**Background**

A university laboratory studies how small groups of swimming robots behave in an indoor freshwater tank. It needs a robotic fish that swims untethered at the surface, is steered by radio from a PC, and moves like a fish. The staff are engineers who repair and retune their own robots. The maker is a small research-instrument workshop with printers, machine tools, laser cutting and an electronics bench. Suppliers for moulding, casting, sheet metal, plating and circuit boards are within reach.

**Goals**

- Swim at 10 mm/s in still water and turn both ways on command.
- Run for one hour without a pause.
- Make no drive noise that masks the 4 kHz pings by which the fish range on each other. Send and hear those pings.
- Report heading and water temperature.
- Float upright and within 3 degrees of level, and be adjustable for this at the tank side.
- Let the tail's wear parts be changed with hand tools, without opening whatever keeps the electronics dry.

**Constraints**

- Five fish a year.
- At most 250 mm long, 60 mm wide and 110 mm high over everything, to fit the laboratory's carrying cases.
- At most 200 g.
- Tank water at 10 to 30 °C. The electronics stay dry through a working day afloat.
- Handling knocks of 20 N: sideways or downward on the tail's mounting, and sideways on anything that stands up from the back.
- Radio: the laboratory's 802.15.4 network at 2.4 GHz, which doesn't carry through water.
- Charging and programming: the laboratory's 5 V lead, with a polarised six-way plug of 2.54 mm pitch, 15.2 x 3.8 mm. It must not fit the wrong way round, and the contacts must be dead afloat.
- Parts and outside work: 900 euros a fish, with any tooling spread over one year's build.

The designer's answer:

**A quiet tail, and what the water asks of it**

Ten millimetres a second is slow, and that opens up the choice of drive. A body 50 mm wide and 56 mm deep has about 2,200 mm² of frontal area. With a drag coefficient of 1, its drag is 0.5 × 1000 × 0.01² × 0.0022 = 0.11 mN.

A servo with a hinged tail would give far more thrust. But its gears run beside the ranging microphone, and its shaft needs a moving seal. I take a strip of ionic polymer-metal composite (IPMC) instead: a wet membrane with platinum faces that bends when 3.3 V is put across it. It is silent and nothing moves through a wall. It is weak, so everything behind it must be light.

The strip is 50 x 8 x 0.3 mm, with 10 mm gripped and 40 mm free. At 22 degrees each way its tip moves 15 mm to a side. A clear PET fin, 0.2 mm thick and 24 mm high at its edge, carries the sweep out to 54 mm from the clamp, where it is 20 mm to a side.

At 1 Hz the fin drags about 6 g of water with it. That costs 4 mN of inertia and 3 mN of drag at a 44 mm arm. The two peak a quarter beat apart, so the root needs about 0.22 mN m, and the strip gives 0.4 running and 0.8 at peak. At 2 Hz the same sweep would need four times as much, about 0.9 mN m, so fast beats must be smaller.

Ideal thrust at 1 Hz is half the water mass per metre times the mean square edge speed: 0.5 × 0.45 × 0.0081 = 1.8 mN. That leaves a wide margin over the drag, for a sweep that will be smaller in practice. A beat biased to one side turns the fish.

**One dry box inside a wet skin**

I could seal the hull at its own skin. A closed hull of this shape, 146 mm long, displaces about 195 g, so it would need ballast almost up to the 200 g limit to sit low. Its seam would also run along keel and back, through every fitting. So the outer shell floods, and a separate waterproof package sits inside it, from 18 to 121 mm behind the nose. The closed volumes then displace an estimated 178 g against a mass of about 164 g, and the back just shows.

The shell is 1.5 mm thick and split down the middle. The halves meet in a 2 mm half-lap and close with three M2 screws. The stern is open, with a vee cut from each flank, and the tail's arm projects between them.

The package has 1 mm walls and splits level at z = 42.5 mm. A screwed gasket would need thread inserts 3 mm across in a rim only 2.4 mm wide, so it would need a wide flange. Instead the lid's skirt stands dry on the rim, eight nibs centre it, and a groove 1 mm high and 1.8 mm deep is filled with silicone from outside. A blade laid flat on the rim cuts the bead and stops on the skirt. The price is a new bead and a new leak test at every opening.

At five fish a year and 900 euros each, the whole year's budget is 4,500 euros, which moulds for two shells, a tub and a lid would swallow. All four are printed in tough resin and painted. Printing also lets the tub carry its cradles, posts and capsule cups in one piece.

**Gripping a strip that swells**

The strip gets no hole. The clamp support bolts to the package's rear wall. The strip slides in from astern over a ledge and under a lip until it meets the heel. A milled phenolic jaw is drawn down on that heel by two M2 x 10 screws, both ahead of the strip. The 0.9 mm between the jaws holds two 0.3 mm contacts and the strip exactly, so a silicone cushion behind one contact keeps the pressure on as things swell and settle. I estimate 9 N.

The contacts are copper clips with 2 µm of gold and no nickel, which would corrode beside the platinum. They still wear. Their leads end in an open well on top of the arm, under silicone that can be picked out.

A 20 N side knock at the strip's root bends the heel hardest at the forward screw hole: 20 × 21 = 420 N mm on a section of 5.6 x 6 mm is 12.5 MPa. The hole's edge may see twice as much, 25 MPa, still below the 35 MPa I count on from the resin. A downward knock pries the foot about its lower edge and pulls 20 × 50 / 7 / 2 = 71 N on each foot screw.

The fin isn't glued either. A stretched silicone sleeve holds its neck on the wet strip, and a window lets the strip's tip swing free.

**Power, sensors and leads**

Two 14500 cells in series hold 2 × 3.7 × 0.75 = 5.5 Wh, and hard beating draws 1.7 W. One cell would have the energy, but its voltage falls too close to 3.3 V. A linear regulator would turn (7.4 − 3.3) × 0.4 = 1.6 W into heat in a sealed box, so tail and logic each get a step-down converter. The cells are also good ballast, and slope with the keel to lie low.

The FR4 board stands on four posts above them. Its narrow neck reaches 27 mm ahead of the cells, to keep the compass away from their steel cans. The thermometer passes through the starboard wall into the water. Buzzer and microphone sit behind non-porous membranes in cups, potted over their backs, so a failed capsule doesn't flood the package.

The tail's current leaves on two solid pins, each potted in its own pocket, because stranded wire would wick water. The lid's leads are looped so that it can lie open beside the tub. Antenna, main switch, leak-test plug and service header all stand on the lid, through openings in the shell. The header's walls stop a plug that is reversed or one pin off, and analogue switches join the programming lines only while 5 V is present. A diode keeps the cells' voltage off the 5 V pin.

**Floating level**

A 16 g steel plate in a belly pod and a 9 g bar near the keel hold the centre of mass an estimated 3 mm below the centre of buoyancy. Foam under the stern's hood adds lift high and aft. Discs of 0.8 g sit on four screws reached from outside, one disc on each to start with. Moving a disc between the pod and the open stern sets the pitch. It hardly changes the roll: even the pod's disc lies only 4.5 mm off the middle, which is worth 0.4 degrees.

So each shell also has a seat low on its flank, about level with the centre of mass fore and aft. A disc there weighs 0.7 g in water, 22.5 mm from the middle. It tips the fish by 0.7 × 22.5 / (164 × 3) = 0.032, or 1.8 degrees, so adding or removing single discs brings the list within a degree. Nylon screws keep these seats light. With one disc each they stay inside the 50 mm width and add about 0.006 mN of drag. With three, the most a seat takes, the screw's head stands 1.7 mm outside it, still within the 60 mm allowed.

**Building and servicing it**

Probe, capsules, keel bar and cells go into the tub first, then the tail support, board and plugs. The fitted lid follows, then the bead and the leak test. Foam and shells close round the package. The finned strip and jaw go on next, then antenna and trim. A new strip takes two screws. A new contact also needs its lead unsoldered in the well. Hood and foam leave little room for an iron, so for that the shells come off and the foam is cut from the lid, to be glued back afterwards. The package stays shut.

**Against the brief**

- Size: met, 225 x 50 x 93 mm against 250 x 60 x 110.
- Mass: met, about 164 g by estimate, of the 200 g allowed.
- One hour: met, 5.5 / 1.7 = 3.2 hours with fresh cells.
- Speed and turning: to be tested.
- Drive noise: the tail has no motor or gears to make any. Electrical pickup from the converters is to be tested.
- Ranging: to be tested. The loss of sound between air and water is my largest unknown. A plain crossing costs about 30 dB, and each ping makes two, so its level at the microphone has to be worked out before the capsules are ordered. If it is too faint, transducers coupled straight to the water must replace them.
- Heading and temperature: to be tested. Both sensors are fitted and want calibrating in the tank.
- Upright and level: to be tested. Pitch, roll and draught can be adjusted at the tank side.
- Wear parts: met, the package stays shut. The strip is quick to change; a contact is slow, since shells and foam come off first.
- Dry for a day at 10 to 30 °C: to be tested.
- Knocks on the tail's mounting: met in the arm by calculation, 12.5 MPa in the net section and about 25 at the hole's edge, against 35. The package's thin walls behind it are to be tested.
- Knocks on the back's fittings: to be tested. The worst, at the antenna's tip, puts 20 × 30 = 600 N mm into a resin deck 2.4 mm thick. The stress there and in the lid's 1 mm wall around it is still to be calculated.
- Radio: the antenna's base stands about 9 mm above the expected waterline. Range to be tested.
- Service plug: dead afloat, and a reversed plug can't seat, so met for fit. The pins stand 1.8 mm above the back wall that stops it, so whether its contacts can still touch them is to be tested. If they can, the header needs walls as high as its pins. The charger's pins and setting resistors want checking against its data sheet before boards are ordered.
- Cost: not costed. Prices for parts and outside work must be gathered and summed against the 900 euros before release. Printed parts, plain laser-cut pieces, standard cells and a single strip serve it.

design.py (build123d, millimetres) builds the pieces and their assembly, and ends with product, the parts list, where each made piece names the folder of its shop programs. Its other words: bodies: what moves as one, the first standing still; joins: how the copies of a body hold; joints: a tree, each at 0 in the pose drawn; holds_by: the pair that keeps a setting, or hand, or load; flexible: thin and springy; cables: drawn only; order: each copy with the way it comes from, and how far; show: about six seconds of the product at work; stands: false if it is held, hung or bolted down; flexes: a piece that bends as the hinge; in_place: wound, tied or threaded where it sits; yearly: how many are made in a year; spec: the ratings, loads, sizes and flows of such a product; drives: what moves each axis; tools: tool points with their payload; balances: it walks, flies, swims or balances. Part 1 of 2:

FILE: design.py
"""Robotic fish with an IPMC tail: a flooded shell round a waterproof package, driven by one bending strip.

Sizes are given in the fish's own frame: x from the nose aft, y to starboard, z up from the keel of the stern.
Shells, tub, lid and the lid's bead are built about that origin, the other pieces about their own. FISH turns it into the product's frame.
"""
import functools
import math

from build123d import *


# Hull: x, half width, keel, back. The starboard flank mirrors the port one
HULL_ROWS = [
    (0, 0, 38, 38),
    (4, 5.6, 33, 43.5),
    (16, 11, 28, 48.5),
    (36, 17.5, 20, 54),
    (52, 22, 13, 56.5),
    (68, 24, 9, 59),
    (84, 25, 5.5, 61.5),
    (97, 23.4, 4, 63),
    (112, 17, 2.5, 64.5),
    (130, 11.5, 0.5, 65),
    (149, 10, 0, 65),
]
NOSE_R, LOFT_SECTIONS = 5, 30
HOOD_EDGE = [(141, 67), (142, 58), (144, 48)]  # the stern's outline, x and z
STERN_VEE = [(144, 48), (132, 44), (124.5, 38.5), (121, 30), (125, 21.5), (135, 17.5), (146, 16)]  # the same in both flanks
TROUGH_EDGE = [(146, 16), (145, 7), (139, -2)]
SHELL_WALL = 1.5
SEAM_LIP, SEAM_GAP = 2, 0.2  # half-lap between the shells
BED_XS, BED_W = (44, 98), 4  # ribs in the shells that bed the package, sanded to fit it
PORT_D, PORT_X = 3.5, 13.5  # the nose floods from below and vents above
NOSE_SCREW = (7.5, 38)  # three screws from starboard close the shells, x and z
STERN_SCREWS = [(125.5, 6.2), (125.5, 59.5)]
SHELL_SCREWS = [NOSE_SCREW, *STERN_SCREWS]
BOSS_D, BOSS_T, HEAD_ROOM = 7, 2, 4.6
FIT, PLAY = 0.1, 0.3  # a side: in a seat that locates, and round what only needs room
LEAD_IN = 0.4

# Belly pod: x, half width, bottom, top
POD_ROWS = [(16, 2, 25, 33), (18, 3.9, 18, 34), (21, 5.6, 12, 34), (25.5, 6.9, 7, 33), (31, 7.5, 3.5, 30), (37, 7.5, 1, 27), (43, 7, 0, 24)]
POD_EDGE = 1.2
POD_WEIGHT = [(41, 4.5), (41, 19), (21.5, 27), (21.5, 19.5), (27, 11), (34, 6.5)]  # outline of the ballast plate in the pod, x and z
POD_WEIGHT_T, POD_WEIGHT_R = 8, 1

# Trim: discs on four screws that are reached from outside. A disc weighs 0.8 g; in pod or stern it tips the fish by about a degree, on a flank by two
DISC_D, DISC_T, DISC_HOLE, TRIM_SCREW = 12, 1, 3.2, 8
BOW_TRIM, BOW_DISCS = (34, 14), 1  # on the pod weight, in a window of the starboard shell, x and z; up to three discs
STERN_TRIM_Z, STERN_DISCS = 16.5, 1  # on the package's rear wall, in the open stern; up to five discs
FLANK_TRIM = (76, 22, 12.5)  # on a boss low on each flank, x, y and z; one disc each, up to three
TRIM_BOSS_D, TRIM_BOSS_L = 7, 10

# Waterproof package
PACK_INSET = 1.9
PACK_WALL = 1
PACK_FRONT, PACK_REAR = 18, 121
SPLIT_Z = 42.5
RIM_W, RIM_H = 2.4, 1.5  # the tub's rim
BEAD_W, BEAD_H = 1.8, 1  # the groove between tub and lid, open to the outside, that takes the silicone
SKIRT_T = 0.9  # the lid's skirt behind it, which stands on the rim
NIB_D, NIB_L, NIB_BOSS_D = 2, 1.5, 3  # the nibs under the skirt that centre the lid
NIBS = [(21.5, 4.8), (45, 12), (92, 16), (117, 5)]  # x and y, on both sides; each bears on the nearest part of the rim
REAR_BLOCK, REAR_BLOCK_H = 6, 12.5  # the rear wall's pad behind the clamp support
BUZZER_D, BUZZER_L, BUZZER_X, BUZZER_Z = 9, 5, 17, 36.3  # in a cup in the front wall, it sounds into the flooded nose
MIC_D, MIC_H, MIC_X, MIC_Z = 6, 2.7, 46, 21  # in a cup on the floor
MEMBRANE_T = 0.1  # closes a cup's port, with its adhesive ring
CUP_SEAT, CUP_GAP, CUP_COVER = 1, 0.5, 2  # depth of the seat that centres a capsule; potting round it and over its back
LUG_PITCH, BUZZER_LUG_Z = 2.2, 39
PROBE_D, PROBE_L, PROBE_X, PROBE_Y, PROBE_Z = 3, 6, 36, 10.5, 31  # water thermometer, bonded through the starboard wall; y of its inner end
PROBE_BOSS_D, PROBE_DUCT_D, PROBE_PORT_D = 6, 2, 5
FOAM_T = 15
FOAM_SIDE = [(8.3, 44.5), (7.3, 50.5), (5.5, 55.5)]  # trim foam under the hood, y and z
FOAM_OUTLINE = FOAM_SIDE + [(-y, z) for y, z in reversed(FOAM_SIDE)]

# Cells and ballast
CELL_D, CELL_L = 14.5, 50.5  # size 14500, at its largest
CELL_POLE_D, CELL_POLE_H = 5.6, 1
CELL_X, CELL_Y, CELL_Z, CELL_SLOPE = 52.2, 7.4, 26.2, 5  # they slope with the keel, to lie low
CRADLE_XS = (57, 82, 96)
RIB_T = 1.2
TAB_W, TAB_T, TAB_FOLD, TAB_SOLDER = 4, 0.2, 3, 0.5
GUARD_W, GUARD_H, GUARD_T = 22, 8, 1.8  # the cells' protection module, in its sleeve
PAD_X, PAD_L, PAD_W, PAD_T, PAD_R = 70, 8, 20, 5, 1
REAR_PAD_X, REAR_PAD_L, REAR_PAD_T = 98.5, 12, 8  # it also covers the pins of the cells' and the switch's sockets
KEEL_BAR_D, KEEL_BAR_L, KEEL_BAR_X, KEEL_BAR_Z, KEEL_SLOPE = 8, 23, 92, 12, 6.5
KEEL_BAR_Y = -0.7  # to port, against the bow's disc and the probe

# Main board, with places measured from its middle
BOARD_X, BOARD_Z, BOARD_T = 75.5, 35.5, 1.2
BOARD_TOP = BOARD_Z + BOARD_T
BOARD_NECK = [(-50, 5.5), (-37, 5.5), (-35, 7.5)]  # carries the compass into the bow, away from the cells' steel cans
BOARD_SIDE = [*BOARD_NECK, (-35, 12.5), (-27, 14.5), (-19, 16), (25, 16), (36.2, 11.2)]  # it passes the tub's rim
BOARD_OUTLINE = BOARD_SIDE + [(x, -y) for x, y in reversed(BOARD_SIDE)]
BOARD_HOLES = [(x, side * y) for x, y in ((-32, 9.5), (33.5, 8)) for side in (1, -1)]
POST_D = 5.4
RADIO_X, RADIO_ROWS, RADIO_PITCH, RADIO_PINS = -7, 22, 2, 10  # XBee footprint
RADIO_W, RADIO_FORE, RADIO_AFT, RADIO_BAR, RADIO_T = 24.4, 11.5, 16, 1.3, 0.8
STRIP_SOCKET_H, STRIP_SOCKET_HOLE = 4.3, 0.8
UFL_AT, UFL_H = (12.5, -5), 2
ZH_PITCH, ZH_HOLE, ZH_H, ZH_MATED = 1.5, 0.73, 4.5, 5.8  # JST ZH
ZH_FRONT, ZH_BACK, ZH_WALL, ZH_FLOOR = 1.3, 2.2, 0.45, 1.2
SOCKETS = {"cells": (25, 3.5, 3), "switch": (25, -4.5, 4), "service": (-22, 0, 6), "ranging": (-31.5, 0, 7), "tail": (31, 0, 2)}  # x, y, ways; no two are alike

# Fittings on the back
DECK_Z, DECK_W, TURRET_R = 63, 12, 3
DECK_T, DECK_FOOT, PLINTH_FOOT = 2.4, 58.5, 55
DECK_POCKET = 8.4  # keys the jack's hexagon and the switch's case
ANTENNA_X, PLUG_X, SWITCH_X = 113, 102.5, 93.5
SMA_D, SMA_PITCH, SMA_HOLE, SMA_HEX = 6.35, 25.4 / 36, 6.5, 8  # SMA, 1/4-36 UNS
JACK_THREAD, JACK_FLANGE, JACK_TAIL, JACK_TAIL_D = 10.5, 2, 5, 3.2
JACK_CUP_Z = 53.8  # the mouth of the cup under the deck in which the jack's tail is potted
WASHER_D, WASHER_T, NUT_T = 10, 0.5, 1.8
JACK_BEAD_D = 11.4  # sealant over washer and nut
ANTENNA_Z, ANTENNA_H, ANTENNA_D, ANTENNA_HEX_H, ANTENNA_BORE = 65.8, 27, 7.8, 8, 5.3
ANTENNA_RINGS = (19, 21)
ANTENNA_TIP_D, ANTENNA_TIP_H = 4, 2
SWITCH_CASE, SWITCH_H, SWITCH_D, SWITCH_BUSH, SWITCH_LUG, SWITCH_LUG_X = 8, 7, 5, 4.6, 2, 1.5
PLUNGER_D, PLUNGER_STROKE = 2.4, 1
BOOT_D, BOOT_H, BOOT_ROOF = 6.6, 5.4, 0.8
BOOT_THREAD = 3
BOOT_Z = DECK_Z - 0.2  # its lip, 1 thick, is squeezed on the deck
PLUG_L, PLUG_SEAL_T, PLUG_SQUEEZE = 6, 1, 0.2  # shank and seal of the leak-test plug
PLINTH_X, PLINTH_L, PLINTH_W, PLINTH_Z = 71, 24, 9, 60.5
HEADER_Y, HEADER_Z, HEADER_LEAN = -0.8, 58.6, 28
HEADER_L, HEADER_W, HEADER_H, HEADER_BASE, HEADER_KEY = 20.5, 3.4, 8.8, 3, 4
HEADER_END = 1  # the rear end wall
HEADER_WALL_H, HEADER_PIN_H = 6.5, 8.3
HEADER_PITCH, HEADER_PIN = 2.54, 0.64
HEADER_TAIL = 8  # 3.4 of it stand free under the plinth, for the lead's joint
SLEEVE_D, SLEEVE_L = 1.6, 5  # heat-shrink over each joint
HEADER_PIN_XS = [(HEADER_KEY - HEADER_END) / 2 + (k - 2.5) * HEADER_PITCH for k in range(6)]
HEADER_PIN_Y = -0.9
HEADER_BEAD_L, HEADER_BEAD_W, HEADER_BEAD_H = 22.6, 6.6, 0.9  # sealant round its foot

# Tail
TAIL_Z = 33.5
STRIP_L, STRIP_H = 50, 8
STRIP_T = 0.3
STRIP_X, GRIP = 161, 10
TAIL_ROOT = STRIP_X + GRIP
BLADE_L = STRIP_L - GRIP
TAIL_SWING = 22  # 15 mm at the tip
BAND_X, BAND_L = 197.5, 7  # the elastic sleeve that holds the fin's neck on the strip
BAND_T, BAND_GRIP = 0.3, 0.04  # its wall, and how far it presses into each face and edge
FIN_L, FIN_ROOT_H, FIN_H, FIN_T, FIN_R = 29, 15, 24, 0.2, 0.3  # clear film, its outline
FIN_HEAD, FIN_NECK, FIN_BAR = 1, BAND_L + 2 * FIN_R, 1.5  # a head ahead of the sleeve, the neck in it and a bar behind it
FIN_X, FIN_SHOULDER = BAND_X - FIN_R - FIN_HEAD, FIN_HEAD + FIN_NECK
FIN_SIDE = [(FIN_L, FIN_H / 2), (FIN_SHOULDER, FIN_ROOT_H / 2), (FIN_SHOULDER, STRIP_H / 2), (FIN_HEAD, STRIP_H / 2), (FIN_HEAD, STRIP_H / 2 + FIN_HEAD), (0, STRIP_H / 2 + FIN_HEAD)]
FIN_OUTLINE = FIN_SIDE + [(x, -y) for x, y in reversed(FIN_SIDE)]
WINDOW_SIDE = [(STRIP_X + STRIP_L + 1 - FIN_X, STRIP_H / 2 + 0.5), (FIN_SHOULDER + FIN_BAR, STRIP_H / 2 + 0.5)]  # frees the strip's tip
FIN_WINDOW = WINDOW_SIDE + [(x, -y) for x, y in reversed(WINDOW_SIDE)]
CLAMP_H, NOSE_T, JAW_X, JAW_NOSE = 8, 2.5, 146, 1
JAW_T, CHEEK_T = 4.1, 5.1  # the loose jaw, which holds two diameters of thread, and the fixed one
JAW_L = TAIL_ROOT + JAW_NOSE - JAW_X
CONTACT_T, CONTACT_RETURN, CONTACT_L = 0.3, 4, GRIP - PLAY
JAW_STEP = JAW_NOSE + CONTACT_RETURN + PLAY  # length of the thin noses that the contacts wrap
JAW_Y = STRIP_T / 2 + CONTACT_T  # the jaws' inner faces
ARM_Y = JAW_Y + CHEEK_T
COVE_R, TAPER_X, ARM_DROP = 4, 159.5, 2.5  # the arm blends into its heel, tapers to its nose and deepens toward its foot
CLAMP_SCREW_XS = (150, 157)  # both ahead of the strip, on the support's heel
LEDGE_T, LEDGE_Y, LIP_L, LIP_Y = 1, -2, 3, 0.8  # the strip lies on the ledge and under the lip
CUSHION_X, CUSHION_D, CUSHION_T, CUSHION_SQUEEZE, CUSHION_ROOM = 164, 4, 1.5, 0.3, 5  # in the jaw, behind its contact
JOINT_X, JOINT_Y = TAIL_ROOT - CONTACT_RETURN / 2, JAW_Y + NOSE_T + CONTACT_T / 2  # where a lead is soldered to its contact
SEAL_X, SEAL_L, SEAL_W, SEAL_H = 165.5, 4.5, 1.8, 1.5  # the silicone over that joint
FOOT_T, FOOT_W, FOOT_H, FOOT_SCREW_Y = 4, 21.5, 14, 8
RING_BORE, RING_CORD, RING_GROOVE = 7, 1.5, 1.2  # O-ring in the foot, squeezed by a fifth
SPIGOT_D, SPIGOT_L = 6, 4
FEED_PIN_D, FEED_PIN_L, FEED_CUP_D, FEED_CUP_L = 0.6, 9, 1.3, 3  # a feed pin's shank and its solder cup
LEAD_Y, POTTING_D, POTTING_L = 1.2, 1.8, 7  # each pin has a pocket of its own in the spigot
WELL_X, WELL_L, WELL_W, WELL_FLOOR, WELL_RAMP = 129, 7.5, 5, -1.5, 5.5  # open above: the pins end here, and the contacts' leads climb out
WELL_SEAL_L = 6
LEAD_D, WIRE_D, FINE_D, COAX_D = 1.1, 1, 0.7, 1.13
LEAD_LIFT = CLAMP_H / 2 + LEAD_D / 2 + FIT  # the tail's leads, over its axis

# Screws
M2, M2_CLEAR, M2_FREE, M3 = 2, 2.2, 2.4, 3  # clearance holes: ISO 273 fine in the board, medium elsewhere
SHORT_SCREW, LONG_SCREW, CLAMP_SCREW = 6, 8, 10
INSERT_L, INSERT_WALL = 4, 0.5  # brass thread inserts, bonded into the prints
TIP_ROOM = 0.8  # under a screw's tip

UP = (Align.CENTER, Align.CENTER, Align.MIN)
DOWN = (Align.CENTER, Align.CENTER, Align.MAX)
AFT, FORE, TO_PORT, TO_STARBOARD = (0, 90, 0), (0, -90, 0), (90, 0, 0), (-90, 0, 0)  # turn a piece's Z that way
FAR = 300
FISH = Location((0, 0, 0), (0, 0, -90))
CELL_AT = Location((CELL_X, 0, CELL_Z), (0, CELL_SLOPE, 0))
KEEL_BAR_AT = Location((KEEL_BAR_X, KEEL_BAR_Y, KEEL_BAR_Z), (0, 90 + KEEL_SLOPE, 0))
HEADER_AT = Location((PLINTH_X, HEADER_Y, HEADER_Z), (-HEADER_LEAN, 0, 0))
PROBE_AT = Location((PROBE_X, PROBE_Y, PROBE_Z), TO_STARBOARD)
BOW_TRIM_AT = Location((BOW_TRIM[0], POD_WEIGHT_T / 2, BOW_TRIM[1]), TO_STARBOARD)
STERN_TRIM_AT = Location((PACK_REAR, 0, STERN_TRIM_Z), AFT)
FLANK_TRIM_AT = [Location((FLANK_TRIM[0], side * FLANK_TRIM[1], FLANK_TRIM[2]), way) for side, way in ((1, TO_STARBOARD), (-1, TO_PORT))]
BUZZER_AT, MIC_AT = Location((BUZZER_X, 0, BUZZER_Z), AFT), Location((MIC_X, 0, MIC_Z))  # the floors of their cups
FEED_PIN_X = PACK_REAR - SPIGOT_L + POTTING_L  # the pins' shoulders


def oval(x, half, low, high):
    """An elliptical outline across X, as its upper and its lower half."""
    middle, rise, turns = (low + high) / 2, (high - low) / 2, [k * math.pi / 8 for k in range(9)]
    return Wire([
        Edge.make_spline([(x, way * half * math.cos(t), middle + way * rise * math.sin(t)) for t in turns], [(0, 0, way * rise), (0, 0, -way * rise)], parameters=turns, scale=False)
        for way in (1, -1)
    ])


def lofted(rows):
    """A smooth body through rows of x, half width, bottom and top."""
    return Solid.make_loft([oval(*row) for row in rows])


@functools.cache
def hull_body(inset=0):
    """The closed hull, its surface moved inward by inset. Its three sizes are faired over the root of x, which rounds the nose."""
    fairing = Edge.make_spline([row[1:] for row in HULL_ROWS], parameters=[math.sqrt(row[0]) for row in HULL_ROWS]).geom_adaptor()
    run = math.sqrt((HULL_ROWS[-1][0] + NOSE_R) ** 2 - NOSE_R**2)
    rows = []
    for k in range(LOFT_SECTIONS):
        x = math.hypot(run * (k + 0.3) / (LOFT_SECTIONS - 0.7), NOSE_R) - NOSE_R  # even steps along the skin
        sizes = fairing.Value(math.sqrt(x)).Coord()
        slopes = [rate / (2 * math.sqrt(x)) for rate in fairing.DN(math.sqrt(x), 1).Coord()]
        shift = inset * math.sin(math.atan((2 * slopes[0] - slopes[1] + slopes[2]) / 4))
        rows.append((x + shift, *(size + slope * shift + way * inset * math.hypot(1, slope) for size, slope, way in zip(sizes, slopes, (-1, 1, -1)))))
    return lofted(rows)


def slab(x0=-FAR, x1=FAR, y0=-FAR, y1=FAR, z0=-FAR, z1=FAR):
    return Solid.make_box(x1 - x0, y1 - y0, z1 - z0, Plane((x0, y0, z0)))


def turret_plans(grow=0):
    """Plan of the deck and of the connector's plinth."""
    with BuildSketch() as deck:
        with Locations(((SWITCH_X + ANTENNA_X) / 2, 0)):
            RectangleRounded(ANTENNA_X - SWITCH_X + DECK_W + 2 * grow, DECK_W + 2 * grow, TURRET_R + grow)
    with BuildSketch() as plinth:
        with Locations((PLINTH_X, 0)):
            RectangleRounded(PLINTH_L + 2 * grow, PLINTH_W + 2 * grow, TURRET_R + grow)
    return deck.sketch, plinth.sketch


def insert_seat(thread, below):
    """The pocket of a thread insert: a lead-in, a shoulder to stop on, and room for the screw below it."""
    radius = thread / 2 + INSERT_WALL + FIT
    with BuildPart() as seat:
        Cylinder(radius, INSERT_L, align=DOWN)
        Cone(radius, radius + 0.3, 0.3, align=DOWN)
        Cylinder(thread / 2 + 2 * FIT, INSERT_L + below, align=DOWN)
    return seat.part


@functools.cache
def whole_shell():
    """Both shells in one: bullet nose, belly pod round the trim weight, open stern with a vee in each flank, openings in back and belly."""
    flank_seat = insert_seat(M3, 2 * TRIM_BOSS_L - INSERT_L)  # runs on into the flooded gap, so that no air stays in it
    with BuildPart() as pod:
        add(lofted(POD_ROWS))
        fillet(pod.faces().sort_by(Axis.X)[-1].edges(), POD_EDGE)
    with BuildPart() as fittings:
        add([slab(x - BED_W / 2, x + BED_W / 2) for x in BED_XS])
        add(slab(y0=-2 * SEAM_LIP, y1=2 * SEAM_LIP), mode=Mode.SUBTRACT)  # lets air and water pass
        add(hull_body(PACK_INSET - FIT), mode=Mode.SUBTRACT)
        add(slab(x1=NOSE_SCREW[0] + BOSS_D / 2))  # the nose's tip is solid
        with BuildSketch(Plane.XZ):
            for x, z in STERN_SCREWS:
                with Locations((x, z)):
                    Circle(BOSS_D / 2)
                    Rectangle(BOSS_D, BOSS_D, align=(Align.CENTER, Align.MIN if z > TAIL_Z else Align.MAX))
        extrude(amount=FAR, both=True)
    with BuildPart() as room:
        add(hull_body(SHELL_WALL))
        add(fittings.part, mode=Mode.SUBTRACT)
    with BuildPart() as shell:
        add(hull_body())
        add(pod.part)
        with Locations(*FLANK_TRIM_AT):  # bosses for the flanks' trim discs
            Cylinder(TRIM_BOSS_D / 2, 2 * TRIM_BOSS_L, align=DOWN)
        add(room.part, mode=Mode.SUBTRACT)
        with BuildSketch(Plane.XZ):
            with BuildLine():
                Spline(HOOD_EDGE)
                Spline(STERN_VEE)
                Spline(TROUGH_EDGE)
                Polyline(TROUGH_EDGE[-1], (FAR, TROUGH_EDGE[-1][1]), (FAR, HOOD_EDGE[0][1]), HOOD_EDGE[0])
            make_face()
        extrude(amount=FAR, both=True, mode=Mode.SUBTRACT)
        with BuildSketch(Plane.XY.offset(SPLIT_Z)):
            add(turret_plans(PLAY))
        extrude(amount=FAR, mode=Mode.SUBTRACT)
        with BuildSketch(Plane.XZ.offset(POD_WEIGHT_T / 2)):  # the weight's pocket, open to the inside
            Polygon(*[(x, TAIL_Z if k in (1, 2) else z) for k, (x, z) in enumerate(POD_WEIGHT)], align=None)
            offset(amount=PLAY, kind=Kind.INTERSECTION)
        extrude(amount=-POD_WEIGHT_T - PLAY - FIT, mode=Mode.SUBTRACT)
        with Locations((PORT_X, 0)):
            Cylinder(PORT_D / 2, FAR, mode=Mode.SUBTRACT)
        with Locations((MIC_X, 0)):
            Cylinder(PORT_D / 2, MIC_Z, align=UP, mode=Mode.SUBTRACT)
        with Locations(*FLANK_TRIM_AT):
            add(flank_seat, mode=Mode.SUBTRACT)
    return shell.part


def make_port_shell():
    seat = insert_seat(M2, TIP_ROOM)
    with BuildPart() as rebate:
        add(slab(y0=0))
        add(hull_body((SHELL_WALL + SEAM_GAP) / 2), mode=Mode.SUBTRACT)
    with BuildPart() as shell:
        add(whole_shell())
        add(slab(y0=SEAM_LIP), mode=Mode.SUBTRACT)
        add(rebate.part, mode=Mode.SUBTRACT)  # leaves the inner lip
        with Locations(*[Location((x, SEAM_LIP, z), TO_STARBOARD) for x, z in SHELL_SCREWS]):
            add(seat, mode=Mode.SUBTRACT)
    return shell.part


def make_starboard_shell():
    with BuildPart() as rebate:
        add(hull_body((SHELL_WALL - SEAM_GAP) / 2))
        add(slab(y0=SEAM_LIP), mode=Mode.SUBTRACT)
    with BuildPart() as shell:
        add(whole_shell())
        add(slab(y1=0), mode=Mode.SUBTRACT)
        add(rebate.part, mode=Mode.SUBTRACT)  # leaves the outer lip
        with Locations(*[Location((x, SEAM_LIP + BOSS_T, z), TO_STARBOARD) for x, z in SHELL_SCREWS]):
            Cylinder(M2_FREE / 2, BOSS_T, align=DOWN, mode=Mode.SUBTRACT)
            Cylinder(HEAD_ROOM / 2, 2 * BOSS_D, align=UP, mode=Mode.SUBTRACT)
        with Locations(BOW_TRIM_AT):
            Cylinder(DISC_D / 2 + PLAY, POD_WEIGHT_T / 2, align=UP, mode=Mode.SUBTRACT)
        with Locations(PROBE_AT):  # the water washes the probe's tip
            Cylinder(PROBE_PORT_D / 2, 2 * PROBE_L, align=UP, mode=Mode.SUBTRACT)
    return shell.part


def make_pod_weight():
    """The forward ballast, tapped for the screw of the bow's trim discs."""
    with BuildPart() as weight:
        with BuildSketch() as outline:
            Polygon(*POD_WEIGHT, align=None)
            fillet(outline.vertices(), POD_WEIGHT_R)
        extrude(amount=POD_WEIGHT_T)
        with Locations(BOW_TRIM):
            Hole(M3 / 2)
    return weight.part


def make_trim_disc():
    with BuildPart() as disc:
        Cylinder(DISC_D / 2, DISC_T, align=UP)
        Hole(DISC_HOLE / 2)
    return disc.part


@functools.cache
def package_body(inset=0):
    """The package's outside, or with an inset a body that far inside it."""
    with BuildPart() as body:
        add(hull_body(PACK_INSET + inset))
        add(slab(PACK_FRONT + inset, PACK_REAR - inset), mode=Mode.INTERSECT)
    return body.part


@functools.cache
def rim_plan(inset):
    """The package's outline at its seam, that far inside it."""
    return section(package_body(inset), Plane.XY.offset(SPLIT_Z), mode=Mode.PRIVATE)


def band_round(plan, low, high):
    """All that lies outside a plan at the seam, between two heights."""
    with BuildPart() as band:
        add(slab(z0=low, z1=high))
        extrude(plan, amount=SPLIT_Z, both=True, mode=Mode.SUBTRACT)
    return band.part


def seam_groove():
    return band_round(rim_plan(BEAD_W), SPLIT_Z, SPLIT_Z + BEAD_H)


def nib_places():
    """Each nib stands FIT clear of the tub's rim."""
    rim, places = rim_plan(RIM_W).wire(), []
    for near in [Vector(x, side * y, SPLIT_Z) for x, y in NIBS for side in (1, -1)]:
        touch = rim.closest_points(near)[0]
        places.append(touch + (near - touch).normalized() * (NIB_D / 2 + FIT))
    return places


def cup_size(diameter, height):
    """Outer radius and depth of the cup for a sound capsule."""
    return diameter / 2 + CUP_GAP + PACK_WALL, MEMBRANE_T + height + CUP_COVER


def cup_room(diameter, height):
    """The inside of that cup, from its floor: a seat with a lead-in, and room for the potting."""
    seat, bore = diameter / 2 + 2 * FIT, diameter / 2 + CUP_GAP
    with BuildPart() as room:
        Cylinder(seat, CUP_SEAT, align=UP)
        with Locations((0, 0, CUP_SEAT)):
            Cone(seat, bore, bore - seat, align=DOWN)
            Cylinder(bore, cup_size(diameter, height)[1] - CUP_SEAT, align=UP)
    return room.part


def in_pack(x, y, z):
    """A point measured from the middle of the cell pack's front end."""
    return (CELL_AT * Location((x, y, z))).position


def make_tub():
    """Lower half of the waterproof package: a flat rim, cradles for cells and ballast, cups for buzzer and microphone, posts for the board, seat for the clamp support."""
    rim, buzzer_room, mic_room = band_round(rim_plan(RIM_W), SPLIT_Z - RIM_H, SPLIT_Z + RIM_H), cup_room(BUZZER_D, BUZZER_L), cup_room(MIC_D, MIC_H)
    (buzzer_r, buzzer_depth), (mic_r, mic_depth) = cup_size(BUZZER_D, BUZZER_L), cup_size(MIC_D, MIC_H)
    post_seat, wall_seat = insert_seat(M2, SHORT_SCREW - BOARD_T - INSERT_L + TIP_ROOM), insert_seat(M2, TIP_ROOM)
    trim_seat = insert_seat(M3, TRIM_SCREW - INSERT_L + TIP_ROOM)
    with BuildPart() as fittings:
        for x in CRADLE_XS:
            add(slab(x - RIB_T / 2, x + RIB_T / 2, z1=CELL_Z))
        front, rear = in_pack(0, 0, -CELL_D / 2).X - PLAY, in_pack(CELL_L + TAB_T + GUARD_T + PLAY, 0, 0)
        add(slab(front - RIB_T, front, z1=CELL_Z))  # the cells' stops
        add(slab(rear.X, rear.X + 1.5 * RIB_T, z1=rear.Z))
        with BuildSketch(Plane(CELL_AT * Location((0, 0, 0), AFT))):
            with Locations((0, CELL_Y), (0, -CELL_Y)):
                Circle(CELL_D / 2 + FIT)
            Rectangle(CELL_D, 2 * (CELL_Y + FIT) + CELL_D, align=(Align.MAX, Align.CENTER))
            Rectangle(CELL_D / 2, CELL_D / 2)  # blunts the ridge between the cells
        extrude(amount=CELL_L, mode=Mode.SUBTRACT)
        with BuildSketch(Plane(KEEL_BAR_AT).offset(KEEL_BAR_L / 2)):
            Circle(KEEL_BAR_D / 2 + 2 * FIT)
            Rectangle(CELL_Z, KEEL_BAR_D + 4 * FIT, align=(Align.MAX, Align.CENTER))
        extrude(amount=-KEEL_BAR_L - RIB_T, mode=Mode.SUBTRACT)
        for x, y in BOARD_HOLES:
            with BuildSketch(Plane.XY.offset(BOARD_Z)):
                with Locations((BOARD_X + x, y)):
                    Circle(POST_D / 2)
                    Rectangle(RIB_T, 3 * POST_D, align=(Align.CENTER, Align.MIN if y > 0 else Align.MAX))
            extrude(amount=-BOARD_Z)
        add(slab(x0=PACK_REAR - REAR_BLOCK, z0=TAIL_Z - REAR_BLOCK_H / 2, z1=TAIL_Z + REAR_BLOCK_H / 2))
        add(rim)
        with Locations(MIC_AT * Location((0, 0, mic_depth))):
            Cylinder(mic_r, MIC_Z, align=DOWN)
        with Locations(PROBE_AT * Location((0, 0, -PACK_WALL))):
            Cylinder(PROBE_BOSS_D / 2, 2 * PROBE_L, align=UP)
        with Locations(STERN_TRIM_AT):
            Cylinder(TRIM_BOSS_D / 2, TRIM_BOSS_L, align=DOWN)
    with BuildPart() as room:
        add(package_body(PACK_WALL))
        add(fittings.part, mode=Mode.SUBTRACT)
    with BuildPart() as tub:
        add(package_body())
        add(room.part, mode=Mode.SUBTRACT)
        add(slab(z0=SPLIT_Z), mode=Mode.SUBTRACT)
        with Locations(MIC_AT):
            add(mic_room, mode=Mode.SUBTRACT)
            Cylinder(PORT_D / 2, MIC_Z, align=DOWN, mode=Mode.SUBTRACT)
        with Locations(BUZZER_AT * Location((0, 0, -PACK_WALL))):
            Cylinder(buzzer_r, PACK_WALL + buzzer_depth, align=UP)
        with Locations(BUZZER_AT):
            add(buzzer_room, mode=Mode.SUBTRACT)
            Cylinder(PORT_D / 2, PACK_WALL, align=DOWN, mode=Mode.SUBTRACT)
        with Locations(*[(BOARD_X + x, y, BOARD_Z) for x, y in BOARD_HOLES]):
            add(post_seat, mode=Mode.SUBTRACT)
        with Locations(PROBE_AT):
            Cylinder(PROBE_D / 2 + FIT, PROBE_L, align=UP, mode=Mode.SUBTRACT)
            Cylinder(PROBE_DUCT_D / 2, PACK_WALL, align=DOWN, mode=Mode.SUBTRACT)
        with Locations(STERN_TRIM_AT):
            add(trim_seat, mode=Mode.SUBTRACT)
        with Locations(Plane.YZ.offset(PACK_REAR)):
            with Locations((0, TAIL_Z)):
                bore = SPIGOT_D / 2 + 2 * FIT
                Cylinder(bore, REAR_BLOCK, align=DOWN, mode=Mode.SUBTRACT)
                Cone(bore, bore + 0.3, 0.3, align=DOWN, mode=Mode.SUBTRACT)
            with Locations((FOOT_SCREW_Y, TAIL_Z), (-FOOT_SCREW_Y, TAIL_Z)):
                add(wall_seat, mode=Mode.SUBTRACT)
    return tub.part


def make_lid():
    """Upper half of the package. Its deck and plinth stand through the shells and carry all that is on the back.

    Its skirt stands dry on the tub's rim, centred by eight nibs, and leaves a groove all round that is filled with silicone from outside.
    """
    ledge = band_round(rim_plan(BEAD_W + SKIRT_T), SPLIT_Z - BEAD_H, SPLIT_Z + BEAD_H + SKIRT_T)
    groove, nibs = seam_groove(), nib_places()
    deck, plinth = turret_plans()
    plug_seat = insert_seat(M3, DECK_Z - DECK_FOOT - INSERT_L)
    with BuildPart() as room:
        add(package_body(PACK_WALL))
        add(ledge, mode=Mode.SUBTRACT)
    with BuildPart() as turrets:
        for plan, foot, top in ((deck, DECK_FOOT, DECK_Z), (plinth, PLINTH_FOOT, PLINTH_Z)):
            with BuildSketch(Plane.XY.offset(foot)):
                add(plan)
            extrude(amount=top - foot)
            chamfer(turrets.faces().filter_by(Plane.XY).filter_by_position(Axis.Z, top, top).edges(), 0.6)
        with BuildSketch(Plane.XY.offset(JACK_CUP_Z)):
            with Locations((ANTENNA_X, 0)):
                RegularPolygon(DECK_POCKET / 2 + SKIRT_T, 6, major_radius=False)
        extrude(amount=DECK_FOOT - JACK_CUP_Z)
    with BuildPart() as lid:
        add(package_body())
        add(room.part, mode=Mode.SUBTRACT)
        add(slab(z1=SPLIT_Z), mode=Mode.SUBTRACT)
        add(groove, mode=Mode.SUBTRACT)
        with Locations(*nibs):
            Cylinder(NIB_BOSS_D / 2, BEAD_H + SKIRT_T, align=UP)
            Cylinder(NIB_D / 2, NIB_L - LEAD_IN, align=DOWN)
            with Locations((0, 0, -NIB_L)):
                Cone(NIB_D / 2 - LEAD_IN, NIB_D / 2, LEAD_IN, align=UP)
        add(turrets.part)
        with BuildSketch(Plane.XY.offset(DECK_Z - DECK_T)):
            with Locations((SWITCH_X, 0)):
                Rectangle(DECK_POCKET, DECK_POCKET)
            with Locations((ANTENNA_X, 0)):
                RegularPolygon(DECK_POCKET / 2, 6, major_radius=False)
        extrude(amount=-SWITCH_H, mode=Mode.SUBTRACT)
        with Locations((ANTENNA_X, 0, DECK_Z)):
            Cylinder(SMA_HOLE / 2, DECK_T, align=DOWN, mode=Mode.SUBTRACT)
        with Locations((SWITCH_X, 0, DECK_Z)):
            Cylinder(SWITCH_D / 2 + FIT, DECK_T, align=DOWN, mode=Mode.SUBTRACT)
        with Locations((PLUG_X, 0, DECK_Z)):
            add(plug_seat, mode=Mode.SUBTRACT)
        with Locations(HEADER_AT):
            Box(HEADER_L + 4 * FIT, HEADER_W + 4 * FIT, HEADER_H, align=UP, mode=Mode.SUBTRACT)
            with Locations(*[(x, HEADER_PIN_Y) for x in HEADER_PIN_XS]):
                Cylinder(HEADER_PIN, HEADER_TAIL + 1, align=DOWN, mode=Mode.SUBTRACT)  # each pin is potted in its hole
    return lid.part


def make_lid_bead():
    """The package's seal. A blade laid flat on the tub's rim cuts through all of it and stops on the lid's skirt; the bead is then peeled out and laid anew."""
    groove = seam_groove()
    with BuildPart() as bead:
        add(package_body())
        add(groove, mode=Mode.INTERSECT)
    return bead.part


def make_clamp_support():
    """Foot, arm and fixed jaw in one; its origin lies on the package's rear wall, on the tail's axis.

    The strip slides in from astern, between ledge and lip, until it meets the end of the heel. The ledge also carries the jaw.
    A knock of 20 N on its nose gives 10 MPa in the heel, which is 6 thick, and under 20 at the cove and the screws' holes.
    """
    jaw, stop, root, nose = (x - PACK_REAR for x in (JAW_X - FIT, STRIP_X, TAIL_ROOT, TAIL_ROOT + JAW_NOSE))
    thin, step, half, flank, shoulder = JAW_Y + NOSE_T, nose - JAW_STEP, CLAMP_H / 2, -JAW_Y - JAW_T, jaw - COVE_R
    with BuildSketch() as plan:
        with BuildLine():
            Polyline(
                (jaw, -JAW_Y), (stop, -JAW_Y), (stop, JAW_Y), (nose, JAW_Y), (nose, thin), (step, thin),
                (TAPER_X - PACK_REAR, ARM_Y), (0, ARM_Y), (0, flank), (shoulder, flank), (shoulder, -JAW_Y - COVE_R),
            )
            RadiusArc((shoulder, -JAW_Y - COVE_R), (jaw, -JAW_Y), COVE_R)
        make_face()
        fillet(plan.vertices().group_by(Axis.X)[-1], JAW_NOSE)
        fillet(plan.vertices().filter_by_position(Axis.X, stop, stop).sort_by(Axis.Y)[-1], PLAY)
    with BuildSketch() as sole:
        with BuildLine():
            Polyline((jaw, LEDGE_Y), (nose, LEDGE_Y), (nose, thin), (step, thin), (TAPER_X - PACK_REAR, ARM_Y), (0, ARM_Y), (0, flank), (shoulder, flank))
            TangentArc((jaw, LEDGE_Y), (shoulder, flank), tangent=(-1, 0))
        make_face()
    with BuildPart() as support:
        with BuildSketch(Plane.XZ):  # the arm's underside and the ledge
            Polygon((0, -half), (0, -half - ARM_DROP), (jaw, -half - LEDGE_T), (root - LEDGE_T, -half - LEDGE_T), (root - PLAY, -half - PLAY), (root - PLAY, -half), align=None)
        extrude(amount=FOOT_W, both=True)
        extrude(sole.sketch, amount=CLAMP_H, both=True, mode=Mode.INTERSECT)
        extrude(plan.sketch, amount=half, both=True)
        with BuildSketch(Plane.XZ.offset(-LIP_Y)):  # lip
            Polygon(
                (stop - LIP_L, half), (stop, half), (stop, half + FIT), (stop + LIP_L - LEAD_IN, half + FIT),
                (stop + LIP_L, half + FIT + LEAD_IN), (stop + LIP_L, half + LEDGE_T), (stop - LIP_L + LEDGE_T, half + LEDGE_T), align=None,
            )
        extrude(amount=LIP_Y + JAW_Y)
        with BuildSketch(Plane.YZ):
            RectangleRounded(FOOT_W, FOOT_H, 6)
        extrude(amount=FOOT_T)
        with BuildSketch(Plane.YZ):
            Circle(SPIGOT_D / 2)
        extrude(amount=-SPIGOT_L)
        chamfer(support.faces().sort_by(Axis.X)[0].edges(), LEAD_IN)
        with BuildSketch(Plane.YZ):  # groove for the O-ring
            Circle(RING_BORE / 2 + 1.35 * RING_CORD)
            Circle(RING_BORE / 2, mode=Mode.SUBTRACT)
        extrude(amount=RING_GROOVE, mode=Mode.SUBTRACT)
        with BuildSketch(Plane.YZ):
            with Locations((FOOT_SCREW_Y, 0), (-FOOT_SCREW_Y, 0)):
                Circle(M2_FREE / 2)
        extrude(amount=FOOT_T, mode=Mode.SUBTRACT)
        well = WELL_X - PACK_REAR
        with Locations(*[Location((-SPIGOT_L, side * LEAD_Y, 0), AFT) for side in (1, -1)]):  # a pocket for each feed pin, and its hole in the wall behind
            Cylinder(POTTING_D / 2, POTTING_L, align=UP, mode=Mode.SUBTRACT)
            Cylinder(FEED_PIN_D / 2 + FIT, SPIGOT_L + well, align=UP, mode=Mode.SUBTRACT)
        with BuildSketch(Plane.XZ):
            Polygon((well, WELL_FLOOR), (well + WELL_L, WELL_FLOOR), (well + WELL_L + WELL_RAMP, half), (well, half), align=None)
        extrude(amount=WELL_W / 2, both=True, mode=Mode.SUBTRACT)
        with BuildSketch(Plane.XZ):
            with Locations(*[(x - PACK_REAR, 0) for x in CLAMP_SCREW_XS]):
                Circle(M2_FREE / 2)
        extrude(amount=ARM_Y, both=True, mode=Mode.SUBTRACT)
    return support.part


def make_clamp_jaw():
    """Two screws draw it down on the support's heel; the cushion in its pocket presses contacts and strip together."""
    with BuildPart() as jaw:
        Box(JAW_L, CLAMP_H, JAW_T, align=(Align.MIN, Align.CENTER, Align.MAX))
        with Locations((JAW_L, 0, -NOSE_T)):
            Box(JAW_STEP, CLAMP_H, JAW_T, align=(Align.MAX, Align.CENTER, Align.MAX), mode=Mode.SUBTRACT)
        fillet(jaw.edges().filter_by(Axis.Y).group_by(Axis.X)[-1], JAW_NOSE)
        with Locations(*[(x - JAW_X, 0) for x in CLAMP_SCREW_XS]):
            Hole(M2 / 2)
        with Locations((CUSHION_X - JAW_X, 0)):
            Hole(CUSHION_ROOM / 2, CUSHION_T - CUSHION_SQUEEZE)
    return jaw.part


def make_jaw_cushion():
    """Silicone of 50 Shore A, squeezed by a fifth: it keeps about 9 N on the strip as that swells and the resin settles."""
    with BuildPart() as cushion:
        Cylinder(CUSHION_D / 2, CUSHION_T, align=UP)
    return cushion.part


def make_contact():
    """A clip round a jaw's nose: the long leg feeds the strip, the short one takes the lead.

    It wears, so only a dab of silicone under the short leg keeps it on: a blade parts that, and it slides off astern with its lead, which is unsoldered in the support's well.
    """
    middle = CONTACT_T + NOSE_T / 2
    with BuildPart() as contact:
        with BuildSketch(Plane.XZ):
            with Locations((0, middle)):
                Circle(middle)
                Circle(NOSE_T / 2, mode=Mode.SUBTRACT)
                Rectangle(GRIP, GRIP, align=(Align.MAX, Align.CENTER), mode=Mode.SUBTRACT)
            Rectangle(CONTACT_L, CONTACT_T, align=(Align.MAX, Align.MIN))
            with Locations((0, 2 * middle)):
                Rectangle(CONTACT_RETURN, CONTACT_T, align=(Align.MAX, Align.MAX))
        extrude(amount=CLAMP_H / 2, both=True)
    return contact.part


def make_starboard_joint_seal():
    """Silicone over the solder joint, the end of the lead's jacket and the contact's outer leg, cured before the contact is fitted. Its origin lies on the tail's axis, at the root."""
    front, face, half = SEAL_X - TAIL_ROOT, JOINT_Y + CONTACT_T / 2, CLAMP_H / 2
    with BuildPart() as seal:
        with Locations((front, JOINT_Y, half)):
            Box(SEAL_L, SEAL_W, SEAL_H, align=(Align.MIN, Align.CENTER, Align.MIN))
        fillet(seal.edges().group_by(Axis.Z)[-1], 0.6)
        add(slab(-CONTACT_RETURN, front + SEAL_L, face, JOINT_Y + SEAL_W / 2, -half, half))
        with Locations(Location((front, JOINT_Y, LEAD_LIFT), AFT)):
            Cylinder(LEAD_D / 2, JOINT_X - SEAL_X, align=UP, mode=Mode.SUBTRACT)
    return seal.part


def make_port_joint_seal():
    starboard = make_starboard_joint_seal()
    with BuildPart() as seal:
        mirror(starboard, Plane.XZ)
    return seal.part


def make_ipmc_root():
    """The length of the strip that the contacts grip."""
    with BuildPart() as root:
        Box(GRIP, STRIP_T, STRIP_H, align=(Align.MAX, Align.CENTER, Align.CENTER))
    return root.part


def make_ipmc_blade():
    """The free length of the strip, which curls toward its positive face."""
    with BuildPart() as blade:
        Box(BLADE_L, STRIP_T, STRIP_H, align=(Align.MIN, Align.CENTER, Align.CENTER))
    return blade.part


def make_fin():
    """The passive fin. Only its neck lies on the strip, unbonded, so that the strip swells and slides freely; the strip's tip swings in its window."""
    with BuildPart() as fin:
        with BuildSketch() as outline:
            Polygon(*FIN_OUTLINE, align=None)
            Polygon(*FIN_WINDOW, align=None, mode=Mode.SUBTRACT)
            fillet(outline.vertices(), FIN_R)
        extrude(amount=FIN_T)
    return fin.part


def make_fin_band():
    """Thin silicone tube, stretched by a fifth round the wet strip and the fin's neck. It grips with about 1 N and slips at 0.3 N, fifteen times the tail's force."""
    with BuildPart() as band:
        with BuildSketch(Plane.YZ):
            with Locations((FIN_T / 2, 0)):
                RectangleRounded(STRIP_T + FIN_T + 2 * BAND_T, STRIP_H + 2 * BAND_T, BAND_T)
                Rectangle(STRIP_T + FIN_T - 2 * BAND_GRIP, STRIP_H - 2 * BAND_GRIP, mode=Mode.SUBTRACT)
        extrude(amount=BAND_L)
    return band.part


def make_keel_bar():
    with BuildPart() as bar:
        Cylinder(KEEL_BAR_D / 2, KEEL_BAR_L)
    return bar.part


def make_trim_foam():
    with BuildPart() as foam:
        with BuildSketch():
            Polygon(*FOAM_OUTLINE, align=None)
        extrude(amount=FOAM_T)
    return foam.part


def foam_pad(length, thickness):
    """Squeezed by about a quarter between the board and the cells. One on each side of their middle keeps them in their cradle."""
    with BuildPart() as pad:
        with BuildSketch():
            RectangleRounded(length, PAD_W, PAD_R)
        extrude(amount=thickness)
    return pad.part


def make_cell_pad():
    return foam_pad(PAD_L, PAD_T)


def make_rear_cell_pad():
    return foam_pad(REAR_PAD_L, REAR_PAD_T)


def radio_pins(side):
    return [((k - (RADIO_PINS - 1) / 2) * RADIO_PITCH, side * RADIO_ROWS / 2) for k in range(RADIO_PINS)]


def ways(count):
    """Where the contacts of a ZH connector lie along its row."""
    return [(k - (count - 1) / 2) * ZH_PITCH for k in range(count)]


def make_main_board():
    with BuildPart() as board:
        with BuildSketch():
            Polygon(*reversed(BOARD_OUTLINE), align=None)
            with Locations(*BOARD_HOLES):
                Circle(M2_CLEAR / 2, mode=Mode.SUBTRACT)
            with Locations(*[(RADIO_X + x, y) for side in (1, -1) for x, y in radio_pins(side)]):
                Circle(STRIP_SOCKET_HOLE / 2, mode=Mode.SUBTRACT)
            with Locations(*[(x, y + way) for x, y, count in SOCKETS.values() for way in ways(count)]):
                Circle(ZH_HOLE / 2, mode=Mode.SUBTRACT)
        extrude(amount=BOARD_T)
    return board.part


def make_radio_socket():
    with BuildPart() as socket:
        Box(RADIO_PINS * RADIO_PITCH, RADIO_PITCH, STRIP_SOCKET_H, align=UP)
        with Locations(*radio_pins(0)):
            Box(0.5, 0.25, 2.4, align=DOWN)
            with Locations((0, 0, STRIP_SOCKET_H)):
                Box(0.47, 0.5, 4, align=DOWN, mode=Mode.SUBTRACT)  # the contact's leaves pinch the pin
    return socket.part


def make_radio():
    """Its origin lies on the sockets' tops, between the rows."""
    half = RADIO_W / 2
    with BuildPart() as radio:
        with BuildSketch(Plane.XY.offset(RADIO_BAR)):
            Polygon((-RADIO_FORE, -half), (RADIO_AFT - 6, -half), (RADIO_AFT, 5 - half), (RADIO_AFT, half - 5), (RADIO_AFT - 6, half), (-RADIO_FORE, half), align=None)
        extrude(amount=RADIO_T)
        with Locations((0, RADIO_ROWS / 2), (0, -RADIO_ROWS / 2)):
            Box(RADIO_PINS * RADIO_PITCH, RADIO_PITCH, RADIO_BAR, align=UP)
        with Locations(*radio_pins(1), *radio_pins(-1)):
            Box(0.5, 0.5, 3, align=DOWN)
        with Locations((0, 0, RADIO_BAR + RADIO_T)):
            Box(18, 17, 1.6, align=UP)  # shield
            with Locations(UFL_AT):
                Cylinder(1.3, UFL_H, align=UP)
    return radio.part


def make_socket(name):
    """JST ZH top-entry socket. Its row lies along Y, off the middle of its shroud, which keys the plug."""
    count = SOCKETS[name][2]
    length = (count + 1) * ZH_PITCH
    with BuildPart() as socket:
        with Locations(((ZH_BACK - ZH_FRONT) / 2, 0, 0)):
            Box(ZH_FRONT + ZH_BACK, length, ZH_H, align=UP)
            with Locations((0, 0, ZH_FLOOR)):
                Box(ZH_FRONT + ZH_BACK - 2 * ZH_WALL, length - 2 * ZH_WALL, ZH_H, align=UP, mode=Mode.SUBTRACT)
        with Locations(*[(0, y, -2.4) for y in ways(count)]):
            Cylinder(0.25, 6, align=UP)
    return socket.part


def make_plug(name):
    count = SOCKETS[name][2]
    length = (count + 1) * ZH_PITCH
    with BuildPart() as plug:
        with Locations(((ZH_BACK - ZH_FRONT) / 2, 0, ZH_FLOOR)):
            Box(ZH_FRONT + ZH_BACK - 2 * ZH_WALL, length - 2 * ZH_WALL, ZH_H - ZH_FLOOR, align=UP)
        chamfer(plug.edges().group_by(Axis.Z)[0], 0.3)
        with Locations(((ZH_BACK - ZH_FRONT) / 2, 0, ZH_H)):
            Box(ZH_FRONT + ZH_BACK, length, ZH_MATED - ZH_H, align=UP)
        with Locations(*[(0, y, 0) for y in ways(count)]):
            Cylinder(0.25, 4, align=UP, mode=Mode.SUBTRACT)
    return plug.part


def make_cell():
    with BuildPart() as cell:
        Cylinder(CELL_D / 2, CELL_L - CELL_POLE_H, align=UP)
        fillet(cell.edges().filter_by(GeomType.CIRCLE), 0.6)
        Cylinder(CELL_POLE_D / 2, CELL_L, align=UP)
    return cell.part


def make_cell_link():
    with BuildPart() as link:
        Box(TAB_T, 2 * CELL_Y + TAB_W, TAB_W, align=(Align.MAX, Align.CENTER, Align.CENTER))
    return link.part


def make_cell_tab():
    """Welded to a cell and folded over the guard's upper edge; it is soldered on the guard's open rear face, away from the cell."""
    with BuildPart() as tab:
        with BuildSketch(Plane.XZ):
            with Locations((0, GUARD_H / 2 + TAB_T)):
                Rectangle(TAB_T, GUARD_H + TAB_T, align=(Align.MIN, Align.MAX))
                Rectangle(GUARD_T + 2 * TAB_T, TAB_FOLD + TAB_T, align=(Align.MIN, Align.MAX))
            with Locations((TAB_T, 0)):
                Rectangle(GUARD_T, GUARD_H, align=(Align.MIN, Align.CENTER), mode=Mode.SUBTRACT)
        extrude(amount=TAB_W / 2, both=True)
        with Locations((GUARD_T + 2 * TAB_T, 0, GUARD_H / 2)):  # the solder
            Box(TAB_SOLDER, TAB_W, TAB_FOLD, align=(Align.MIN, Align.CENTER, Align.MAX))
        fillet(tab.faces().sort_by(Axis.X)[-1].edges(), LEAD_IN)
    return tab.part


def make_cell_guard():
    """Protection and balancing module across the cells' rear ends."""
    with BuildPart() as guard:
        Box(GUARD_T, GUARD_W, GUARD_H, align=(Align.MIN, Align.CENTER, Align.CENTER))
        fillet(guard.edges().filter_by(Axis.Y), 0.5)
    return guard.part


def hex_nut(height, bore_depth):
    with BuildPart() as nut:
        Cylinder(SMA_HEX / math.sqrt(3) + 0.05, height, align=UP)
        chamfer(nut.edges().filter_by(GeomType.CIRCLE), 0.7, 0.4)
        with BuildSketch():
            RegularPolygon(SMA_HEX / 2, 6, major_radius=False, rotation=30)
        extrude(amount=height, mode=Mode.INTERSECT)
        Cylinder(SMA_D / 2, bore_depth, align=UP, mode=Mode.SUBTRACT)
    return nut.part


def make_antenna_base():
    return hex_nut(ANTENNA_HEX_H, ANTENNA_BORE)


def make_jack_nut():
    return hex_nut(NUT_T, NUT_T)

def make_antenna_sleeve():
    top = ANTENNA_H - ANTENNA_HEX_H
    with BuildPart() as sleeve:
        Cylinder(ANTENNA_D / 2, top - ANTENNA_TIP_H, align=UP)
        fillet(sleeve.edges().group_by(Axis.Z)[-1], 0.6)
        Cylinder(ANTENNA_TIP_D / 2, top, align=UP)
        fillet(sleeve.edges().group_by(Axis.Z)[-1], 0.6)
        with Locations(*[(0, 0, z - ANTENNA_HEX_H) for z in ANTENNA_RINGS]):
            Torus(ANTENNA_D / 2 - 0.1, 0.5)
    return sleeve.part


def make_antenna_jack():
    """Bulkhead jack, bedded in sealant; its origin lies on the flange that bears under the deck."""
    with BuildPart() as jack:
        Cylinder(SMA_D / 2, JACK_THREAD, align=UP)
        chamfer(jack.edges().group_by(Axis.Z)[-1], LEAD_IN)
        with BuildSketch():
            RegularPolygon(SMA_HEX / 2, 6, major_radius=False)
        extrude(amount=-JACK_FLANGE)
        Cylinder(JACK_TAIL_D / 2, JACK_TAIL, align=DOWN)
    return jack.part


def make_jack_potting():
    """Fills the lid's cup over the jack's flange, its tail and the end of the coaxial lead; its origin lies in the cup's mouth."""
    depth = DECK_Z - DECK_T - JACK_FLANGE - JACK_CUP_Z
    with BuildPart() as potting:
        with BuildSketch():
            RegularPolygon(DECK_POCKET / 2, 6, major_radius=False)
            Circle(COAX_D / 2, mode=Mode.SUBTRACT)
        extrude(amount=depth)
        with Locations((0, 0, depth)):
            Cylinder(JACK_TAIL_D / 2, JACK_TAIL - JACK_FLANGE, align=DOWN, mode=Mode.SUBTRACT)
    return potting.part


def make_jack_bead():
    """Epoxy over the jack's washer and nut."""
    with BuildPart() as bead:
        Cylinder(JACK_BEAD_D / 2, WASHER_T + NUT_T, align=UP)
        fillet(bead.edges().group_by(Axis.Z)[-1], 1)
        Cylinder(WASHER_D / 2, WASHER_T, align=UP, mode=Mode.SUBTRACT)
        with BuildSketch():
            RegularPolygon(SMA_HEX / 2, 6, major_radius=False, rotation=30)
        extrude(amount=WASHER_T + NUT_T, mode=Mode.SUBTRACT)
    return bead.part


def ring(outside, bore, height):
    with BuildPart() as washer:
        Cylinder(outside / 2, height, align=UP)
        Hole(bore / 2)
    return washer.part


def make_jack_washer():
    return ring(WASHER_D, SMA_HOLE, WASHER_T)


def make_plug_seal():
    return ring(6, M3, PLUG_SEAL_T)


def make_o_ring():
    with BuildPart() as seal:
        Torus((RING_BORE + RING_CORD) / 2, RING_CORD / 2)
    return seal.part


def make_main_switch():
    with BuildPart() as switch:
        Box(SWITCH_CASE, SWITCH_CASE, SWITCH_H, align=DOWN)
        Cylinder(SWITCH_D / 2, SWITCH_BUSH, align=UP)
        chamfer(switch.edges().group_by(Axis.Z)[-1], LEAD_IN)
        Cylinder(PLUNGER_D / 2 + FIT / 2, SWITCH_BUSH, align=UP, mode=Mode.SUBTRACT)
        with Locations((SWITCH_LUG_X, 0, -SWITCH_H), (-SWITCH_LUG_X, 0, -SWITCH_H)):
            Box(0.4, 1.6, SWITCH_LUG, align=DOWN)
    return switch.part


def make_switch_plunger():
    """Its origin lies on its tip, under the roof of the boot."""
    with BuildPart() as plunger:
        Cylinder(PLUNGER_D / 2, SWITCH_BUSH, align=DOWN)
        chamfer(plunger.edges().group_by(Axis.Z)[-1], LEAD_IN)
    return plunger.part


def make_switch_boot():
    """Screws on the switch's bush as its nut, and seals it."""
    with BuildPart() as boot:
        Cylinder(BOOT_D / 2, BOOT_H, align=UP)
        fillet(boot.edges().group_by(Axis.Z)[-1], 2.2)
        Cylinder(SWITCH_D / 2, BOOT_THREAD, align=UP, mode=Mode.SUBTRACT)
        Cylinder(PLUNGER_D / 2 + 2 * FIT, BOOT_H - BOOT_ROOF, align=UP, mode=Mode.SUBTRACT)
    return boot.part


def make_header_housing():
    """Six-way service header: base, back wall, a block at the front and a wall at the rear.

    It takes the polarised six-way plug of its series, 15.2 x 3.8, whose row lies 1.3 from one side:
    turned round, the plug stands on the back wall, and one pin off, on block or end wall.
    """
    with BuildPart() as housing:
        Box(HEADER_L, HEADER_W, HEADER_H, align=UP)
        chamfer(housing.edges().group_by(Axis.Z)[-1], 0.3)
        with Locations(((HEADER_KEY - HEADER_END) / 2, -1.2, HEADER_BASE)):
            Box(HEADER_L - HEADER_KEY - HEADER_END, HEADER_W, HEADER_H, align=UP, mode=Mode.SUBTRACT)
        with Locations((HEADER_KEY, 0, HEADER_WALL_H)):
            Box(HEADER_L, HEADER_W, HEADER_H, align=UP, mode=Mode.SUBTRACT)
        with Locations(*[(x, HEADER_PIN_Y) for x in HEADER_PIN_XS]):
            Box(HEADER_PIN, HEADER_PIN, HEADER_BASE, align=UP, mode=Mode.SUBTRACT)
    return housing.part


def make_header_pin():
    with BuildPart() as pin:
        with Locations((0, 0, -HEADER_TAIL)):
            Box(HEADER_PIN, HEADER_PIN, HEADER_TAIL + HEADER_PIN_H, align=UP)
        chamfer(pin.edges().group_by(Axis.Z)[-1], 0.15)
    return pin.part


def make_header_bead():
    """Epoxy round the header's foot; its origin lies on the middle of the plinth."""
    with BuildPart() as bead:
        with BuildSketch():
            RectangleRounded(HEADER_BEAD_L, HEADER_BEAD_W, 1.5)
        extrude(amount=HEADER_BEAD_H)
        fillet(bead.edges().group_by(Axis.Z)[-1], 0.7)
        with Locations(Location((-PLINTH_X, 0, -PLINTH_Z)) * HEADER_AT):
            Box(HEADER_L, HEADER_W, HEADER_H, align=UP, mode=Mode.SUBTRACT)
    return bead.part


def make_lead_sleeve():
    """Shrunk half on a header pin's tail and half on its lead; its origin lies on the tail's end."""
    with BuildPart() as sleeve:
        Cylinder(SLEEVE_D / 2, SLEEVE_L)
        Box(HEADER_PIN, HEADER_PIN, SLEEVE_L / 2, align=UP, mode=Mode.SUBTRACT)
        Cylinder(FINE_D / 2, SLEEVE_L / 2, align=DOWN, mode=Mode.SUBTRACT)
    return sleeve.part


def make_temperature_probe():
    """A thermistor potted in a stainless cap; its origin lies on the end where the leads leave."""
    with BuildPart() as probe:
        Cylinder(PROBE_D / 2, PROBE_L, align=UP)
        fillet(probe.edges().group_by(Axis.Z)[-1], 1)
    return probe.part


def capsule(diameter, height):
    """A sound capsule, its diaphragm toward +Z."""
    with BuildPart() as can:
        Cylinder(diameter / 2, height, align=UP)
        chamfer(can.edges().filter_by(GeomType.CIRCLE), 0.2)
        with Locations((0, 0, height)):
            Cylinder(diameter / 2 - 1, 0.3, align=DOWN, mode=Mode.SUBTRACT)
    return can.part


def make_buzzer():
    return capsule(BUZZER_D, BUZZER_L)


def make_microphone():
    return capsule(MIC_D, MIC_H)


def membrane(diameter):
    """Thin film without pores, on an adhesive ring: it passes sound and keeps the capsule behind it dry."""
    with BuildPart() as film:
        Cylinder(diameter / 2, MEMBRANE_T, align=UP)
    return film.part


def make_buzzer_membrane():
    return membrane(BUZZER_D)


def make_microphone_membrane():
    return membrane(MIC_D)


def capsule_potting(diameter, height, lugs):
    """Fills a cup round its capsule and over its back, so that the package stays shut even if membrane and capsule fail."""
    depth = cup_size(diameter, height)[1]
    with BuildPart() as potting:
        with Locations((0, 0, depth)):
            Cylinder(diameter / 2 + CUP_GAP, depth - CUP_SEAT, align=DOWN)
        Cylinder(diameter / 2, MEMBRANE_T + height, align=UP, mode=Mode.SUBTRACT)
        with Locations((lugs, LUG_PITCH / 2), (lugs, -LUG_PITCH / 2)):
            Hole(FINE_D / 2)
    return potting.part


def make_buzzer_potting():
    return capsule_potting(BUZZER_D, BUZZER_L, BUZZER_Z - BUZZER_LUG_Z)


def make_microphone_potting():
    return capsule_potting(MIC_D, MIC_H, 0)


def make_tail_potting():
    """Fills one feed pin's pocket, round its cup and the inner lead's jacket."""
    with BuildPart() as potting:
        Cylinder(POTTING_D / 2, POTTING_L, align=DOWN)
        Hole(LEAD_D / 2)
        Cylinder(FEED_CUP_D / 2, FEED_CUP_L, align=DOWN, mode=Mode.SUBTRACT)
    return potting.part


def make_well_seal():
    """Silicone over the feed pins' outer ends and the joints of the contacts' leads; it is picked out to change a contact."""
    with BuildPart() as seal:
        Box(-2 * WELL_FLOOR, WELL_W, WELL_SEAL_L, align=UP)
        with Locations((0, LEAD_Y), (0, -LEAD_Y)):
            Hole(FEED_PIN_D / 2)
            with Locations((0, 0, FEED_PIN_X + FEED_PIN_L - WELL_X)):
                Cylinder(LEAD_D / 2, WELL_SEAL_L, align=UP, mode=Mode.SUBTRACT)
    return seal.part


def make_feed_pin():
    """Solid, so that no water wicks along the strands. Its origin lies on the cup's shoulder, which stops on the floor of its pocket."""
    with BuildPart() as pin:
        Cylinder(FEED_PIN_D / 2, FEED_PIN_L, align=UP)
        chamfer(pin.edges().group_by(Axis.Z)[-1], 0.15)
        Cylinder(FEED_CUP_D / 2, FEED_CUP_L, align=DOWN)
    return pin.part


def make_insert(thread):
    with BuildPart() as insert:
        Cylinder(thread / 2 + INSERT_WALL, INSERT_L, align=DOWN)
        Hole(thread / 2)
    return insert.part
